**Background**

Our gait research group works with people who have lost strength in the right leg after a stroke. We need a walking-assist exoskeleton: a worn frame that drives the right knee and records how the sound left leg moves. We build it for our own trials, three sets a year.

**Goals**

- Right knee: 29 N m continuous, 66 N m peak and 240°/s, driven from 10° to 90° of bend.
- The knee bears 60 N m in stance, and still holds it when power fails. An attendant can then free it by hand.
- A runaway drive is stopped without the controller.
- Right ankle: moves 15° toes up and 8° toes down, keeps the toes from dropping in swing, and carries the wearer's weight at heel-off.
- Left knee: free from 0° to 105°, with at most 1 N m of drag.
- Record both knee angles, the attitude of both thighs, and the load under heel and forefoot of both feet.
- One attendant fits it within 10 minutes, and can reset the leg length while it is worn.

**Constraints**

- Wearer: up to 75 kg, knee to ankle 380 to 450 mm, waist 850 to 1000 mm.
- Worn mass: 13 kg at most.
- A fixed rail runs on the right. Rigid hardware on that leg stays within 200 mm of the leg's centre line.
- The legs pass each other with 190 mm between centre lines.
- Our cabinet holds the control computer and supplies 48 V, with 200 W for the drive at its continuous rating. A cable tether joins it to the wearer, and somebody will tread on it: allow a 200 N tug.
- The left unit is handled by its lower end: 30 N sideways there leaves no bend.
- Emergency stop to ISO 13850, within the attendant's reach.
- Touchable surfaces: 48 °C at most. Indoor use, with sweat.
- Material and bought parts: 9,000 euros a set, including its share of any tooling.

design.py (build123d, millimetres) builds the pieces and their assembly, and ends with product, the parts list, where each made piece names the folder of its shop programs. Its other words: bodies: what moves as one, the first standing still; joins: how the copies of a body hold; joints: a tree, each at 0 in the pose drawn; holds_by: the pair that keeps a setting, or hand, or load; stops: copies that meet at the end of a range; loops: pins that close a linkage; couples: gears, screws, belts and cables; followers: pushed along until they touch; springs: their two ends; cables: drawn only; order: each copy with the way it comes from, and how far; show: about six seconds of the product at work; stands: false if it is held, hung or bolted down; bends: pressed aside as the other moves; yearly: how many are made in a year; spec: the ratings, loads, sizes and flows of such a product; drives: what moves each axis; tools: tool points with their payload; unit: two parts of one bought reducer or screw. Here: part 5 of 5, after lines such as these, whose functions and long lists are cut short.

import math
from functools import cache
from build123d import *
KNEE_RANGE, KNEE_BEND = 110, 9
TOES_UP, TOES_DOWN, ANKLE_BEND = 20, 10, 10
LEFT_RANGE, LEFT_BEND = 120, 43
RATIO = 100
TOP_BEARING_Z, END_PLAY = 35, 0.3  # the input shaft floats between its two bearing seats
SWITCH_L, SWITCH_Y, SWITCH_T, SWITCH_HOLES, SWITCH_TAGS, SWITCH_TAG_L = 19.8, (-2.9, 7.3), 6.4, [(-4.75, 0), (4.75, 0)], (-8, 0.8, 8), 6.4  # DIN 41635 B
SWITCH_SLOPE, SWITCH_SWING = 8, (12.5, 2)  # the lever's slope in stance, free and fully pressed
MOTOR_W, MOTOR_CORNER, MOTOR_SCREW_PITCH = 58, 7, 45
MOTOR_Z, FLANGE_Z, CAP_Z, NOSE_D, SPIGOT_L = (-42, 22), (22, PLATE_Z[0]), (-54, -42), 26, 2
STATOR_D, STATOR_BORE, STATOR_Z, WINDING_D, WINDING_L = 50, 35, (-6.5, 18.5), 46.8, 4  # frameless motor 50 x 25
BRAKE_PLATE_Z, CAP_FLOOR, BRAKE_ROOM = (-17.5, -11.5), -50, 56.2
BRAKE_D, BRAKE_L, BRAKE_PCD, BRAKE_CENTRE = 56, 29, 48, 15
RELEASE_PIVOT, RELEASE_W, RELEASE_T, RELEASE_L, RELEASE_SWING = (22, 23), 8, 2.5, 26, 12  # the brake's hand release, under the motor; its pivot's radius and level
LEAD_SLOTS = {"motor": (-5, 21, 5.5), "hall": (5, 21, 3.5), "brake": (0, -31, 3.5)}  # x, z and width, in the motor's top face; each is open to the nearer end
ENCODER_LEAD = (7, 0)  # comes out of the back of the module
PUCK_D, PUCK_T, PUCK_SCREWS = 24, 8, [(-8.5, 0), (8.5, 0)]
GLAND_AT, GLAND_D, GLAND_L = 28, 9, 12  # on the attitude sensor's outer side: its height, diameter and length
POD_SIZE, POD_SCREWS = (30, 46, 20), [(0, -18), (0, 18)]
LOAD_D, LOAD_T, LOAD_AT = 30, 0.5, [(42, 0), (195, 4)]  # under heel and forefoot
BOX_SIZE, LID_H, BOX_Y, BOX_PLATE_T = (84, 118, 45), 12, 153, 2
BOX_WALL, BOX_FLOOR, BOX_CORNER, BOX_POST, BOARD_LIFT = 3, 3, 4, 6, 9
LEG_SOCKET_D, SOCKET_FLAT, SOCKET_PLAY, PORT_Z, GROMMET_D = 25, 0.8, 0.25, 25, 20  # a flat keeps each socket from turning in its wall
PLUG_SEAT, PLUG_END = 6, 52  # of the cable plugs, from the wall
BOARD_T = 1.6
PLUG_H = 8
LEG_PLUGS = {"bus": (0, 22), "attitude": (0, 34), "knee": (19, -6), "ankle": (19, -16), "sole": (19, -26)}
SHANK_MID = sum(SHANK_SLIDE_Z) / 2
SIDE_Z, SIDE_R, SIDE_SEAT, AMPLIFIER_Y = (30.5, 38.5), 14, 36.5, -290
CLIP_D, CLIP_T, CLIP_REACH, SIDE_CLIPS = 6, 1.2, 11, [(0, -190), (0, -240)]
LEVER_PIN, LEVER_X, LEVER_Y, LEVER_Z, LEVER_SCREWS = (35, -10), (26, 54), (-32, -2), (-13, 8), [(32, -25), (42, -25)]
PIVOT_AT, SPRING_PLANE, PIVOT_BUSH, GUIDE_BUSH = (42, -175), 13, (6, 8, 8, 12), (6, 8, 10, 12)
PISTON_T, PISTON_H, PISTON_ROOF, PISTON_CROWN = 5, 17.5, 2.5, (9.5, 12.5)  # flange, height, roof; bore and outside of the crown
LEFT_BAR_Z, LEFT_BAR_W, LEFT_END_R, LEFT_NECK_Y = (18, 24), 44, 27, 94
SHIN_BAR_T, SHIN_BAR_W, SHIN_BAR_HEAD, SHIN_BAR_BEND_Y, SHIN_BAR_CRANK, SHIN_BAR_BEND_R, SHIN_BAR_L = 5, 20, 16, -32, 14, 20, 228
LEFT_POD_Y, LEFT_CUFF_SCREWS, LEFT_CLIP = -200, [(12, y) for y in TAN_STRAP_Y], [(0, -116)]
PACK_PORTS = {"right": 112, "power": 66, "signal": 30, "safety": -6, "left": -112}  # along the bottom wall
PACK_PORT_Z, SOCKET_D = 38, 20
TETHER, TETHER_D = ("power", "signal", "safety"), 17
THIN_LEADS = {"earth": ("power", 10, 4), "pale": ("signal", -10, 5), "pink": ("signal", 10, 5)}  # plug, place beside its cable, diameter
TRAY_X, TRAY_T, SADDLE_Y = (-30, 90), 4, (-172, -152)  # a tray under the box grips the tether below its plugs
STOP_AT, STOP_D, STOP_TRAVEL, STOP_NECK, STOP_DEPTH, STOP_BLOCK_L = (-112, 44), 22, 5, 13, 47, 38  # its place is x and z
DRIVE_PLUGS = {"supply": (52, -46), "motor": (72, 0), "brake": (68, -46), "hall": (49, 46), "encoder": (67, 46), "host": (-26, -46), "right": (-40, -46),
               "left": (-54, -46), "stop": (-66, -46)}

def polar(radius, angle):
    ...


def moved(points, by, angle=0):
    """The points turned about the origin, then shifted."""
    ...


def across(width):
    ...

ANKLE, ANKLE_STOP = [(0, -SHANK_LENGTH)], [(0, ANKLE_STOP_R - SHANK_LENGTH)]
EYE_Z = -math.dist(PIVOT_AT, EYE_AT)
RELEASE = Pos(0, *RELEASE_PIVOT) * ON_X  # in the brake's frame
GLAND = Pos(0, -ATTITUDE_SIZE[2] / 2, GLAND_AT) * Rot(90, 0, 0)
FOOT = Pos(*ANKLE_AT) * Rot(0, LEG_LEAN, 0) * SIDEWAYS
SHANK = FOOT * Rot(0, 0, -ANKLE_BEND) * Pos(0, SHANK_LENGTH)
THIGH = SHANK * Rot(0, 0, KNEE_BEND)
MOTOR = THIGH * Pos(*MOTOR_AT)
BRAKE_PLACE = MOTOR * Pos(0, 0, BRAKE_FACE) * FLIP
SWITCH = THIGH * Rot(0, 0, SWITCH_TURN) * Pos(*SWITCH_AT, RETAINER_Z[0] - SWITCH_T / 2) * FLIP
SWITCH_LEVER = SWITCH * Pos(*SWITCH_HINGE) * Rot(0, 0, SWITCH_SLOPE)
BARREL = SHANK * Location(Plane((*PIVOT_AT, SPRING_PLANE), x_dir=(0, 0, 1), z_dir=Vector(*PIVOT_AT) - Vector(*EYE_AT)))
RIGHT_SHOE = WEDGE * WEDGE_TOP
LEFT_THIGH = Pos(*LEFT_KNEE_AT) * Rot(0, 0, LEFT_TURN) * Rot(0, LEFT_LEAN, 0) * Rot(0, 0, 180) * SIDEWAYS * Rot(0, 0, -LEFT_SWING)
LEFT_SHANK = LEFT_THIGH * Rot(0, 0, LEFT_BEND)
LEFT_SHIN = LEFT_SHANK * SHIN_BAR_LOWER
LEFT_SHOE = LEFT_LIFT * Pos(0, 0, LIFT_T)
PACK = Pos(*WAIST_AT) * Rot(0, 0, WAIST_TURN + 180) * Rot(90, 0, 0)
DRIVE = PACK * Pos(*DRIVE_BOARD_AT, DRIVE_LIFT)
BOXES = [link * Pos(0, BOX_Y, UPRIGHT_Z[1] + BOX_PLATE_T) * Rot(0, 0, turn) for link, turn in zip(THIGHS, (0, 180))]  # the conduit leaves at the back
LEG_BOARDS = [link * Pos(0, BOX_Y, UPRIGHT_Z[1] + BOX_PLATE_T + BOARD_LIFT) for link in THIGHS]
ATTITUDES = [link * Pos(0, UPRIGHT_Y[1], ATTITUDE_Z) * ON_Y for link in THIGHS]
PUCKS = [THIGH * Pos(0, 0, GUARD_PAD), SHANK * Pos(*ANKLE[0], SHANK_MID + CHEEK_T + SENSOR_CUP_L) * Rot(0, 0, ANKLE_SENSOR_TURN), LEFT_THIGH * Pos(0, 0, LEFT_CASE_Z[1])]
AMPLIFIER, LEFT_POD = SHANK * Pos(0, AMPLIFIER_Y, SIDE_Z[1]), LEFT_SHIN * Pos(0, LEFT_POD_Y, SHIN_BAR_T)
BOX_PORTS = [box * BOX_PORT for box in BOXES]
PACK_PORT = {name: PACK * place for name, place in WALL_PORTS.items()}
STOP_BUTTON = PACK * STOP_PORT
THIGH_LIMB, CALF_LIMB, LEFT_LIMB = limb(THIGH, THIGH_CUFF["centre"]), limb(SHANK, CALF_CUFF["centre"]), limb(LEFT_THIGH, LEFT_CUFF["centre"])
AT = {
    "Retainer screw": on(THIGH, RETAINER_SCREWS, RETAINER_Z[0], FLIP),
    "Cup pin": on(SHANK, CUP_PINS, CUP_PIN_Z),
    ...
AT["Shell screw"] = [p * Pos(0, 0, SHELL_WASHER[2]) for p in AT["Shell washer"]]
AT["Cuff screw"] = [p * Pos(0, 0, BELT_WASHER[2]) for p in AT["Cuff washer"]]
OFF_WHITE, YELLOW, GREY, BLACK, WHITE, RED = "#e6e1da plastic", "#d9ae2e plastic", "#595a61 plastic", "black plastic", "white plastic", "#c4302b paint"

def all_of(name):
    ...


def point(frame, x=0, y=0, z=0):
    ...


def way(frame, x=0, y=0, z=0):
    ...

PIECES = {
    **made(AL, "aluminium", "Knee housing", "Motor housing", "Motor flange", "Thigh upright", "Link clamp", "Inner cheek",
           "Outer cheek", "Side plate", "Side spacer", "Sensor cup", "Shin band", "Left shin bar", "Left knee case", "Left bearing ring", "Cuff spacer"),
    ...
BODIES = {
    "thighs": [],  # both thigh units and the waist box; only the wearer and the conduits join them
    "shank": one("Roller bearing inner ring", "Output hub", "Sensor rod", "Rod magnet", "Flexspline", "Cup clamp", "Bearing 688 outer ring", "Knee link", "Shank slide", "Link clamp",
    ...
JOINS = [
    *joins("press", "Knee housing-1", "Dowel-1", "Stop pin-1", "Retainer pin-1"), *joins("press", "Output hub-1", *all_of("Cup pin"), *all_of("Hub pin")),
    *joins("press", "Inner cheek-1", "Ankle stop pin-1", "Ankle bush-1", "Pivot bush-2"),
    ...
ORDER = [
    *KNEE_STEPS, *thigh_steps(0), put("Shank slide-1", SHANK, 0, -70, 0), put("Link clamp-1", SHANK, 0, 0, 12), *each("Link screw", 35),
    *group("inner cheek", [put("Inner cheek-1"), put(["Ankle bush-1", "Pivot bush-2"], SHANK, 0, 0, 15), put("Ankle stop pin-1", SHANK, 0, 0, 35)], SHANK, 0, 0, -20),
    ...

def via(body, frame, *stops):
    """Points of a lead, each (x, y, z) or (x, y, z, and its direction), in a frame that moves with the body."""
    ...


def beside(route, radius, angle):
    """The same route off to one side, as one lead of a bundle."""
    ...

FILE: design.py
def lead(d, finish, *routes):
    return {"d": d, "finish": finish, "through": [stop for route in routes for stop in route]}


def fixed(frame, *stops):
    return via("thighs", frame, *stops)


def drive_plug(name, way_out=1):
    return fixed(DRIVE, (*DRIVE_PLUGS[name], BOARD_T + PLUG_H, 0, 0, way_out))


def leg_plug(k, name, way_out=1):
    return fixed(LEG_BOARDS[k], (*LEG_PLUGS[name], BOARD_T + PLUG_H, 0, 0, way_out))


def grommet(k, radius=0, angle=0, way_out=-1):
    u, v = polar(radius, angle)
    return fixed(LEG_BOARDS[k], *[(u, way_out * (BOX_SIZE[1] / 2 + s), PORT_Z - BOARD_LIFT + v, 0, way_out, 0) for s in (-6, 3)])


def behind(frame, way_out=-1):
    """The back of a panel socket."""
    return fixed(frame, (0, 0, -9, 0, 0, way_out))


def from_plug(frame, way_out=1):
    return fixed(frame, (0, 0, PLUG_END, 0, 0, way_out))


def in_clamp(name, x=0):
    return fixed(PACK, *[(PACK_PORTS[name] + x, y, PACK_PORT_Z, 0, -1, 0) for y in reversed(SADDLE_Y)])


def wraps(stops, d, finish, length):
    """Turns of tape or cable ties round a route, at its points that have a direction."""
    return [lead(d, finish, via(body, Pos(*spot), *[(*(Vector(*ahead[0]).normalized() * s), *ahead[0]) for s in across(length)])) for body, spot, *ahead in stops if ahead]


FLOOR = Location()
RIGHT_CONDUIT = fixed(FLOOR, (-50, 15, 850), (-100, 120, 770), (-124, 250, 656), (-137, 310, 553), (-199, 300, 523), (-242, 235, 570), (-218, 160, 630), (-143, 105, 660))
LEFT_CONDUIT = fixed(FLOOR, (180, 150, 850), (230, 240, 730), (295, 235, 612), (355, 135, 580))  # hangs in a bow, long enough for the tallest wearer to sit down
TETHER_WAY = fixed(FLOOR, (-20, 40, 810), (-85, 80, 712), (-156, 110, 660), (-208, 130, 762), (-230, 130, 920, -0.14, 0, 1), (-260, 120, 1085), (-369, 80, 1154),
                   (-525, 40, 1150, -1, -0.23, -0.15), (-718, 0, 1099), (-847, -30, 1001), (-910, -40, 900, -0.47, -0.09, -1), (-1008, -60, 662), (-1130, -80, 465, -0.54, -0.14, -1),
                   (-1240, -120, 230), (-1250, -210, 86), (-1185, -305, 36, 1, -0.6, -0.25), (-984, -385, 22), (-808, -238, 22, 0.25, 1, 0), (-910, 45, 22),
                   (-1100, -60, 22, -1, -0.7, 0), (-1260, -180, 22), (-1420, -200, 22))
PALE_WAY = fixed(FLOOR, (-10, 20, 830), (-74, 60, 734), (-164, 90, 717), (-244, 110, 800), (-270, 110, 953), (-309, 90, 1097), (-396, 60, 1126), (-523, 10, 1131), (-716, -25, 1085),
                 (-826, -50, 996), (-885, -60, 847), (-942, -60, 566), (-1007, -70, 279), (-1062, -100, 80), (-1200, -90, 4), (-1420, -140, 4))
# Leads that leave a thigh box downward lie in a bow inside it, with 60 mm to spare for the thigh's slide
BOWS = [fixed(board, (8, 16, 30), (20, 6, 31), (14, -22, 28)) for board in LEG_BOARDS]
PLUG_BOWS = [fixed(board, (10, 8, 26), (-6, 10, 28), (-12, -16, 24)) for board in LEG_BOARDS]
OVER_KNEE = fixed(THIGH, (-4, 70, 78), (-10, 46, 94, -0.2, -1, 0.1), (-14, 8, 92)) + via("shank", SHANK, (-14, -40, 87, 0, -1, -0.1))
SERVICE_R = 25  # one loose turn gives the ankle's and the sole's leads 150 mm for the shank's slide
SERVICE_LOOP = via("shank", SHANK, *[(-14 - SERVICE_R + x, -90 - y, 82 - angle / 45, -y, -x, 0) for angle in range(0, 361, 90) for x, y in [polar(SERVICE_R, angle)]])
CLIP_Z = SIDE_Z[1] + CLIP_T + CLIP_D / 2
IN_CLIPS = via("shank", SHANK, (-12, -142, 60), *[(x - CLIP_REACH, y + s, CLIP_Z, 0, -1, 0) for x, y in SIDE_CLIPS for s in (6, -6)])
ROUND_BARREL = via("shank", SHANK, (0, -108, 62), (34, -104, 46), (56, -118, 46), (61, -152, 47), (66, -168, 34), (67, -172, 10), (58, -192, -2), (36, -204, -1, -1, -0.6, 0.3))
TO_ANKLE = via("shank", SHANK, (26, -218, 14), (25, -240, 31), (25, -272, 35, 0, -1, 0), (25, -305, 31), (25, -340, 35))
TO_SOLE = (via("shank", AMPLIFIER, (0, -POD_SIZE[1] / 2, 14, 0, -1, 0), (-6, -58, 20, 0, -1, 0))
           + via("foot", FOOT, (-10, -41, 45, 0, -1, -0.5), (-8, -70, 26, 0.1, -1, -0.9)))
# One loose turn beside the ankle gives the left sole's leads 150 mm for a longer shank
LEFT_SERVICE_LOOP = via("left shank", LEFT_SHOE, *[(60 - SERVICE_R + x, 62 + angle / 45, 125 - z, -z, 0, -x) for angle in range(0, 361, 90) for x, z in [polar(SERVICE_R, angle)]])
TO_LEFT_SOLE = via("left shank", LEFT_POD, (0, -POD_SIZE[1] / 2, 10, 0, -1, 0), (20, -60, -10)) + LEFT_SERVICE_LOOP + via("left shank", LEFT_SHOE, (55, 64, 40))
PAST_LEFT_KNEE = fixed(LEFT_THIGH, (-2, 45, 66), (0, 0, 70)) + via("left shank", LEFT_SHANK, (8, -72, 52, 0.1, -1, -0.5), (11, -112, 22))
BROWN, DARK, PALE, PINK = "#6b4a32 plastic", "black rubber", "#e9e4e6 plastic", "#e6b8dc plastic"
MOTOR_LEADS = {"motor": (5, 0, 0), "hall": (3, 4.8, 180), "brake": (3, 4.8, 240), "encoder": (3, 4.8, 120)}  # diameter, and place in the grommet


def to_motor(name, *bends):
    """From the right box's socket, which takes the lead's crimped pins, to the motor."""
    d, radius, angle = MOTOR_LEADS[name]
    return lead(d, BROWN, beside(behind(BOX_PORTS[0]) + BOWS[0], radius, angle), grommet(0, radius, angle), *bends)


def into_motor(name):
    x, z, _ = LEAD_SLOTS[name]
    return fixed(MOTOR, *[(x, y, z, 0, -1, 0) for y in (MOTOR_W / 2 + 3, BRAKE_D / 2 if name == "brake" else WINDING_D / 2)])


def to_limit_switch(k):
    """From the right box's socket to the switch's common or closed contact, whose tag is sleeved."""
    angle, aside = 150 + 60 * k, 2 * k
    return lead(1.5, BROWN, beside(behind(BOX_PORTS[0]) + BOWS[0], 7, angle), grommet(0, 7, angle), fixed(THIGH, (16, 70 + aside, 47), (42, 70 + aside, 22), (54, 68 + aside, -8)),
                fixed(SWITCH, (SWITCH_TAGS[2 - aside], SWITCH_Y[0] - SWITCH_TAG_L, 0, 0, 1, 0)))


def stop_terminal(contact, end, way_out=1):
    """One end of one of the stop button's two contacts."""
    return fixed(STOP_BUTTON, (5 * contact, end * STOP_BLOCK_L / 2, 8 - STOP_DEPTH, 0, end * way_out, 0))


def thin_lead(name, finish, route):
    plug, x, d = THIN_LEADS[name]
    return lead(d, finish, fixed(PACK_PORT[plug], (x, 0, PLUG_END - 6, 0, 0, 1)), in_clamp(plug, x), route)


CABLES = [
    *[lead(TETHER_D, DARK, from_plug(PACK_PORT[name]), in_clamp(name), beside(TETHER_WAY, 10, 120 * k)) for k, name in enumerate(TETHER)],
    thin_lead("earth", "#8fcf86 plastic", beside(TETHER_WAY, 18, 60)),  # earths the plug's shell and the cables' screens
    thin_lead("pale", PALE, beside(PALE_WAY, 3, 90)), thin_lead("pink", PINK, beside(PALE_WAY, 3, 270)),  # twisted signal pairs
    lead(5, "red plastic", drive_plug("supply"), fixed(PACK, (74, -46, 52)), behind(PACK_PORT["power"], 1)),
    lead(3, GREY, drive_plug("host"), fixed(PACK, (18, -44, 52)), behind(PACK_PORT["signal"], 1)),
    lead(2, YELLOW, beside(drive_plug("stop"), 1.2, 180), fixed(PACK, (-52, 10, 60)), stop_terminal(-1, -1, -1)),
    lead(2, YELLOW, stop_terminal(-1, 1), fixed(PACK, (-138, 24, 56), (-90, -10, 68), (80, -30, 70)), beside(behind(PACK_PORT["right"], 1), 7, 60)),
    lead(2, YELLOW, beside(drive_plug("stop"), 1.2, 0), fixed(PACK, (-16, -36, 68), (80, -40, 66)), beside(behind(PACK_PORT["right"], 1), 7, 300)),
    lead(2, YELLOW, stop_terminal(1, -1), fixed(PACK, (-72, 20, 44), (-60, -40, 60), (-20, -52, 52)), beside(behind(PACK_PORT["safety"], 1), 2, 0)),
    lead(2, YELLOW, stop_terminal(1, 1), fixed(PACK, (-138, 22, 44), (-66, -46, 60), (-24, -56, 52)), beside(behind(PACK_PORT["safety"], 1), 2, 180)),
    *[lead(d, BROWN, drive_plug(name), beside(behind(PACK_PORT["right"], 1), radius, angle)) for name, (d, radius, angle) in MOTOR_LEADS.items()],
    lead(4, GREY, drive_plug("right"), fixed(PACK, (14, -34, 60), (88, -48, 60)), beside(behind(PACK_PORT["right"], 1), 5.5, 0)),
    lead(4, GREY, drive_plug("left"), fixed(PACK, (-40, -42, 52), (-92, -44, 42)), behind(PACK_PORT["left"], 1)),
    # Each leg's cable lies in a conduit and is plugged at both ends, so that the three units are put on one by one
    lead(28, DARK, from_plug(PACK_PORT["right"]), RIGHT_CONDUIT, from_plug(BOX_PORTS[0], -1)),
    lead(13, DARK, from_plug(PACK_PORT["left"]), LEFT_CONDUIT, from_plug(BOX_PORTS[1], -1)),
    *[lead(4, GREY, beside(behind(BOX_PORTS[k]), 5.5, 0), fixed(BOXES[k], (-14, y, 34)), leg_plug(k, "bus", -1)) for k, y in enumerate((8, -8))],
    to_motor("motor", fixed(THIGH, (16, 74, 58), (52, 88, 36)), into_motor("motor")),
    to_motor("hall", fixed(THIGH, (12, 72, 70), (56, 90, 46)), into_motor("hall")),
    to_motor("brake", fixed(THIGH, (20, 76, 50), (48, 80, 20), (74, 82, -16)), into_motor("brake")),
    to_motor("encoder", fixed(THIGH, (14, 68, 76), (56, 76, 50), (100, 72, 4)),
             fixed(MOTOR, (16, 36, -44), (13, 26, -62), (9, 10, -66), (*ENCODER_LEAD, CAP_Z[0] - 1, 0, 0, 1), (*ENCODER_LEAD, CAP_FLOOR, 0, 0, 1))),
    *[to_limit_switch(k) for k in (0, 1)],

    *[lead(3, GREY, leg_plug(k, "attitude"), grommet(k, way_out=1),
           fixed(ATTITUDES[k] * GLAND, (0, -12, GLAND_L + 12, 0, 1, 0.2), *[(0, 0, z, 0, 0, -1) for z in (GLAND_L, 0)])) for k in (0, 1)],
    lead(3, BROWN, leg_plug(0, "knee"), PLUG_BOWS[0], grommet(0, 4.8, 60), fixed(THIGH, (2, 55, 78)), fixed(PUCKS[0], (0, PUCK_D / 2, PUCK_T / 2, 0, -1, 0))),
    lead(2.5, DARK, leg_plug(0, "ankle"), beside(PLUG_BOWS[0], 3, 0), grommet(0, 4.8, 0), beside(OVER_KNEE + SERVICE_LOOP[:-1], 1.5, 0), ROUND_BARREL, TO_ANKLE,
         via("shank", PUCKS[1], (0, PUCK_D / 2, PUCK_T / 2, 0, -1, 0))),
    lead(6, "#68708c plastic", ROUND_BARREL[-1:], TO_ANKLE),  # a sleeve round that lead
    lead(2.5, DARK, leg_plug(0, "sole"), beside(PLUG_BOWS[0], 3, 180), grommet(0, 4.8, 300), beside(OVER_KNEE + SERVICE_LOOP, 1.5, 180), IN_CLIPS,
         via("shank", AMPLIFIER, (-9, POD_SIZE[1] / 2, 6, 0, -1, 0))),
    lead(7, WHITE, TO_SOLE),  # a sleeve round the next two leads
    lead(1.5, WHITE, beside(TO_SOLE, 1, 0), via("foot", FOOT, (-30, -84, 10), (-50, -92, -12)),
         via("foot", RIGHT_SHOE, (LOAD_AT[0][0], -48, -1, 0, 1, 0), (LOAD_AT[0][0], LOAD_AT[0][1] - LOAD_D / 2, -1, 0, 1, 0))),
    lead(1.5, WHITE, beside(TO_SOLE, 1, 180), via("foot", FOOT, (8, -82, 8), (24, -84, -14), (60, -96, -20), (92, -106, -17)),
         via("foot", RIGHT_SHOE, (LOAD_AT[1][0], -54, -1, 0, 1, 0), (LOAD_AT[1][0], LOAD_AT[1][1] - LOAD_D / 2, -1, 0, 1, 0))),
    lead(3, GREY, leg_plug(1, "knee"), PLUG_BOWS[1], grommet(1, 3, 270), fixed(PUCKS[2], (0, PUCK_D / 2, PUCK_T / 2, 0, -1, 0))),
    lead(5, "#9a9da2 plastic", leg_plug(1, "sole"), BOWS[1][:1], fixed(LEG_BOARDS[1], (-12, 10, 32), (-14, -20, 28)), grommet(1, 3, 90), PAST_LEFT_KNEE,
         via("left shank", LEFT_SHIN, *[(CLIP_REACH, y, SHIN_BAR_T + CLIP_T + CLIP_D / 2, 0, -1, 0) for y in (LEFT_CLIP[0][1] + 6, LEFT_CLIP[0][1] - 6)]),
         via("left shank", LEFT_POD, (8, POD_SIZE[1] / 2, 6, 0, -1, 0))),
    *[lead(1.5, GREY, beside(TO_LEFT_SOLE, 0.8, 180 * k), via("left shank", LEFT_SHOE, (x - 12 * k, 70, 4), (x, 56, -1, 0, -1, 0), (x, LOAD_D / 2 - y, -1, 0, -1, 0)))
      for k, (x, y) in enumerate(LOAD_AT)],
    *wraps(TETHER_WAY, 42, PINK, 50),  # tape that binds the tether
    *wraps(OVER_KNEE + ROUND_BARREL + TO_ANKLE + TO_SOLE[1:] + PAST_LEFT_KNEE, 8.5, BLACK, 2.5),  # cable ties
]

ANKLE_AXIS = way(FOOT, 0, 0, 1)
STROKES = [abs(math.dist(PIVOT_AT, moved([LEVER_PIN], ANKLE[0], angle)[0]) + EYE_Z) for angle in (TOES_UP, -TOES_DOWN)]
product = {
    "name": "Walking-assist exoskeleton",
    "yearly": 3,
    "pieces": PIECES,
    "bodies": BODIES,
    "joins": JOINS,
    "joints": [
        {"name": "knee", "type": "hinge", "on": "thighs", "moves": "shank", "at": point(THIGH), "axis": way(THIGH, 0, 0, -1), "range": [-KNEE_BEND, KNEE_RANGE - KNEE_BEND]},
        {"name": "wave generator", "type": "hinge", "on": "thighs", "moves": "input", "at": point(THIGH, 0, 0, TOP_BEARING_Z), "axis": way(THIGH, 0, 0, -1)},
        {"name": "motor", "type": "hinge", "on": "thighs", "moves": "rotor", "at": point(MOTOR), "axis": way(THIGH, 0, 0, -1)},
        {"name": "brake release", "type": "hinge", "on": "thighs", "moves": "release", "at": point(BRAKE_PLACE * RELEASE), "axis": way(BRAKE_PLACE * RELEASE, 0, 0, -1),
         "range": [0, RELEASE_SWING], "holds_by": "hand"},  # frees the knee without power; the brake's own springs set it back
        {"name": "limit switch", "type": "hinge", "on": "thighs", "moves": "switch lever", "at": point(SWITCH_LEVER), "axis": way(SWITCH, 0, 0, -1),
         "range": [SWITCH_SLOPE - slope for slope in SWITCH_SWING]},
        {"name": "ankle", "type": "hinge", "on": "shank", "moves": "foot", "at": point(FOOT, 0, 0, SHANK_MID), "axis": ANKLE_AXIS, "range": [-TOES_DOWN - ANKLE_BEND, TOES_UP - ANKLE_BEND]},
        {"name": "barrel swing", "type": "hinge", "on": "shank", "moves": "barrel", "at": point(BARREL), "axis": ANKLE_AXIS},
        {"name": "rod", "type": "slide", "on": "barrel", "moves": "rod", "at": point(BARREL), "axis": way(BARREL, 0, 0, 1)},
        *[{"name": name, "type": "slide", "on": "barrel", "moves": name, "at": point(p), "axis": way(p, 0, 0, 1), "range": [0, stroke]}
          for name, p, stroke in zip(("lower piston", "upper piston"), AT["Piston"], STROKES)],
        {"name": "left knee", "type": "hinge", "on": "thighs", "moves": "left shank", "at": point(LEFT_THIGH, 0, 0, LEFT_BAR_Z[1]), "axis": way(LEFT_THIGH, 0, 0, 1),
         "range": [-LEFT_BEND, LEFT_RANGE - LEFT_BEND], "holds_by": "load"},  # the wearer's leg moves and holds it
        {"name": "stop button", "type": "slide", "on": "thighs", "moves": "stop head", "at": point(STOP_BUTTON), "axis": way(STOP_BUTTON, 0, 0, -1), "range": [0, STOP_TRAVEL]}],
    "loops": [{"between": ["rod", "foot"], "at": point(FOOT, *LEVER_PIN, SPRING_PLANE), "axis": ANKLE_AXIS}],
    "couples": [{"follows": "wave generator", "drive": "knee", "ratio": -RATIO, "between": ["Wave generator-1", "Flexspline-1"], "unit": True},
                {"follows": "motor", "drive": "wave generator", "between": ["Pulley-2", "Pulley-1"], "belt": "Timing belt-1"}],
    # The controller turns the knee back where a buffer begins, 9 degrees before metal meets. In a runaway the limit switch cuts the drive 1.5 degrees on,
    # and the buffer stops drive, shank, foot and the wearer's lower leg short of the metal, within the 147 N m that the reducer bears for a moment.
    "stops": [*[{"joint": "knee", "at": at - KNEE_BEND, "between": ["Knee link-1", "Stop pin-1"]} for at in (0, KNEE_RANGE)],
              *[{"joint": "ankle", "at": at - ANKLE_BEND, "between": ["Stirrup-1", "Ankle stop pin-1"]} for at in (-TOES_DOWN, TOES_UP)],
              {"joint": "left knee", "at": -LEFT_BEND, "between": ["Left shin bar-1", "Left stop pin-1"]},
              {"joint": "left knee", "at": LEFT_RANGE - LEFT_BEND, "between": ["Left shin bar-1", "Left stop pin-2"]}],
    "followers": [{"joint": "lower piston", "between": ["Piston-1", "Stem washer-1"], "toward": -1}, {"joint": "upper piston", "between": ["Piston-2", "Stem screw-1"], "toward": -1},
                  {"joint": "limit switch", "between": ["Limit switch lever-1", "Knee link-1"], "toward": -1}],
    "bends": [[buffer, "Bearing retainer-1"] for buffer in all_of("Stop buffer")],
    "springs": [{"copy": "Ankle spring-1", "from": ["lower piston", point(AT["Piston"][0], 0, 0, PISTON_T)], "to": ["upper piston", point(AT["Piston"][1], 0, 0, PISTON_T)]}],
    # Motor: 0.105 N m an ampere, 4000 rpm up to 0.7 N m; it is run at 0.42 N m (4 A) steady and 0.95 N m (9 A) peak; belt 1 to 1; reducer 100 to 1 at 70%.
    # A training swing of 45 degrees and back in 0.6 s peaks at 236 degrees a second, and asks 0.64 N m where it turns.
    # The brake holds 100 N m at the knee without the reducer's friction, against 60 in stance on a bent knee.
    # Heat at 29 N m: 10 W in the winding, and 2.3 W in the brake, which is held at half voltage once released. Motor, plate and knee housing, with heat paste
    # between them, shed 13 W at 43 C, where the thermistor cuts the current back; training swings make 7 W.
    "drives": [{"joint": "knee", "by": ["Stator-1", "Rotor-1"], "rated": 29, "peak": 66, "speed": 240, "brake": True}],
    "tools": [{"on": "Calf shell-1", "at": point(CALF_LIMB, 0, 0, -250), "payload_kg": 4.5}],  # the knee swings the wearer's lower leg, 6% of 75 kg
    # 48 V, 5 A steady and 11 A peak: cabinet, power cable, Power socket, supply lead, Drive board (15 A fuse, stop relay, three half bridges for 13 A), motor lead, Stator.
    # Braking energy flows back the same way, to a resistor in the cabinet.
    # 24 V, 0.9 A: step-down on the Drive board; it feeds the brake's switch (brake lead, 0.38 A), the stop relay's coil and both Leg boards (bus leads, with CAN).
    # Motor, Hall, brake, encoder, limit switch and bus leads of the right leg pass through the two Leg sockets (22 of 24 poles), and the left bus through the Left leg sockets.
    # 12 V, 5 V and 3.3 V, 0.3 A: regulators on the boards, for gate drivers, sensors and controllers.
    # Drive board inputs: Hall board and the winding's thermistor (Hall lead), Motor encoder (encoder lead), the cabinet's computer (signal cable, CAN, 2 ms cycle).
    # Leg board inputs: Attitude sensor, knee and ankle Angle sensors, Sole amplifier or Shank sensor with two Load sensors, each by its own lead.
    # Stop button: one contact drops the stop relay and cuts the supply of gate drivers and brake; the other opens the cabinet's contactor by the safety cable.
    # Limit switch: its closed contact lies in series with that first contact (24 V, 0.5 A), so that it stops the drive without sensor or controller, as does a broken wire.
    "cables": CABLES,
    "order": ORDER,
    "show": [{"move": {"left knee": -38, "knee": 0, "ankle": 0}, "seconds": 0.8}, {"move": {"knee": 60, "ankle": -14, "left knee": -35}, "seconds": 1.1},
             {"move": {"knee": 0, "ankle": 0}, "seconds": 1}, {"move": {"left knee": 22}, "seconds": 1}, {"move": {"left knee": -38}, "seconds": 0.8},
             {"move": {"knee": 60, "ankle": -14}, "seconds": 0.9}, {"move": {"knee": 0, "ankle": 0, "left knee": 0}, "seconds": 0.9}],
    "stands": False,  # it is worn
    "spec": {"grams": 10000,
             "volts": 48, "watts": 200, "loads": [{"joint": "knee", "newton_metres": 60}]},
}
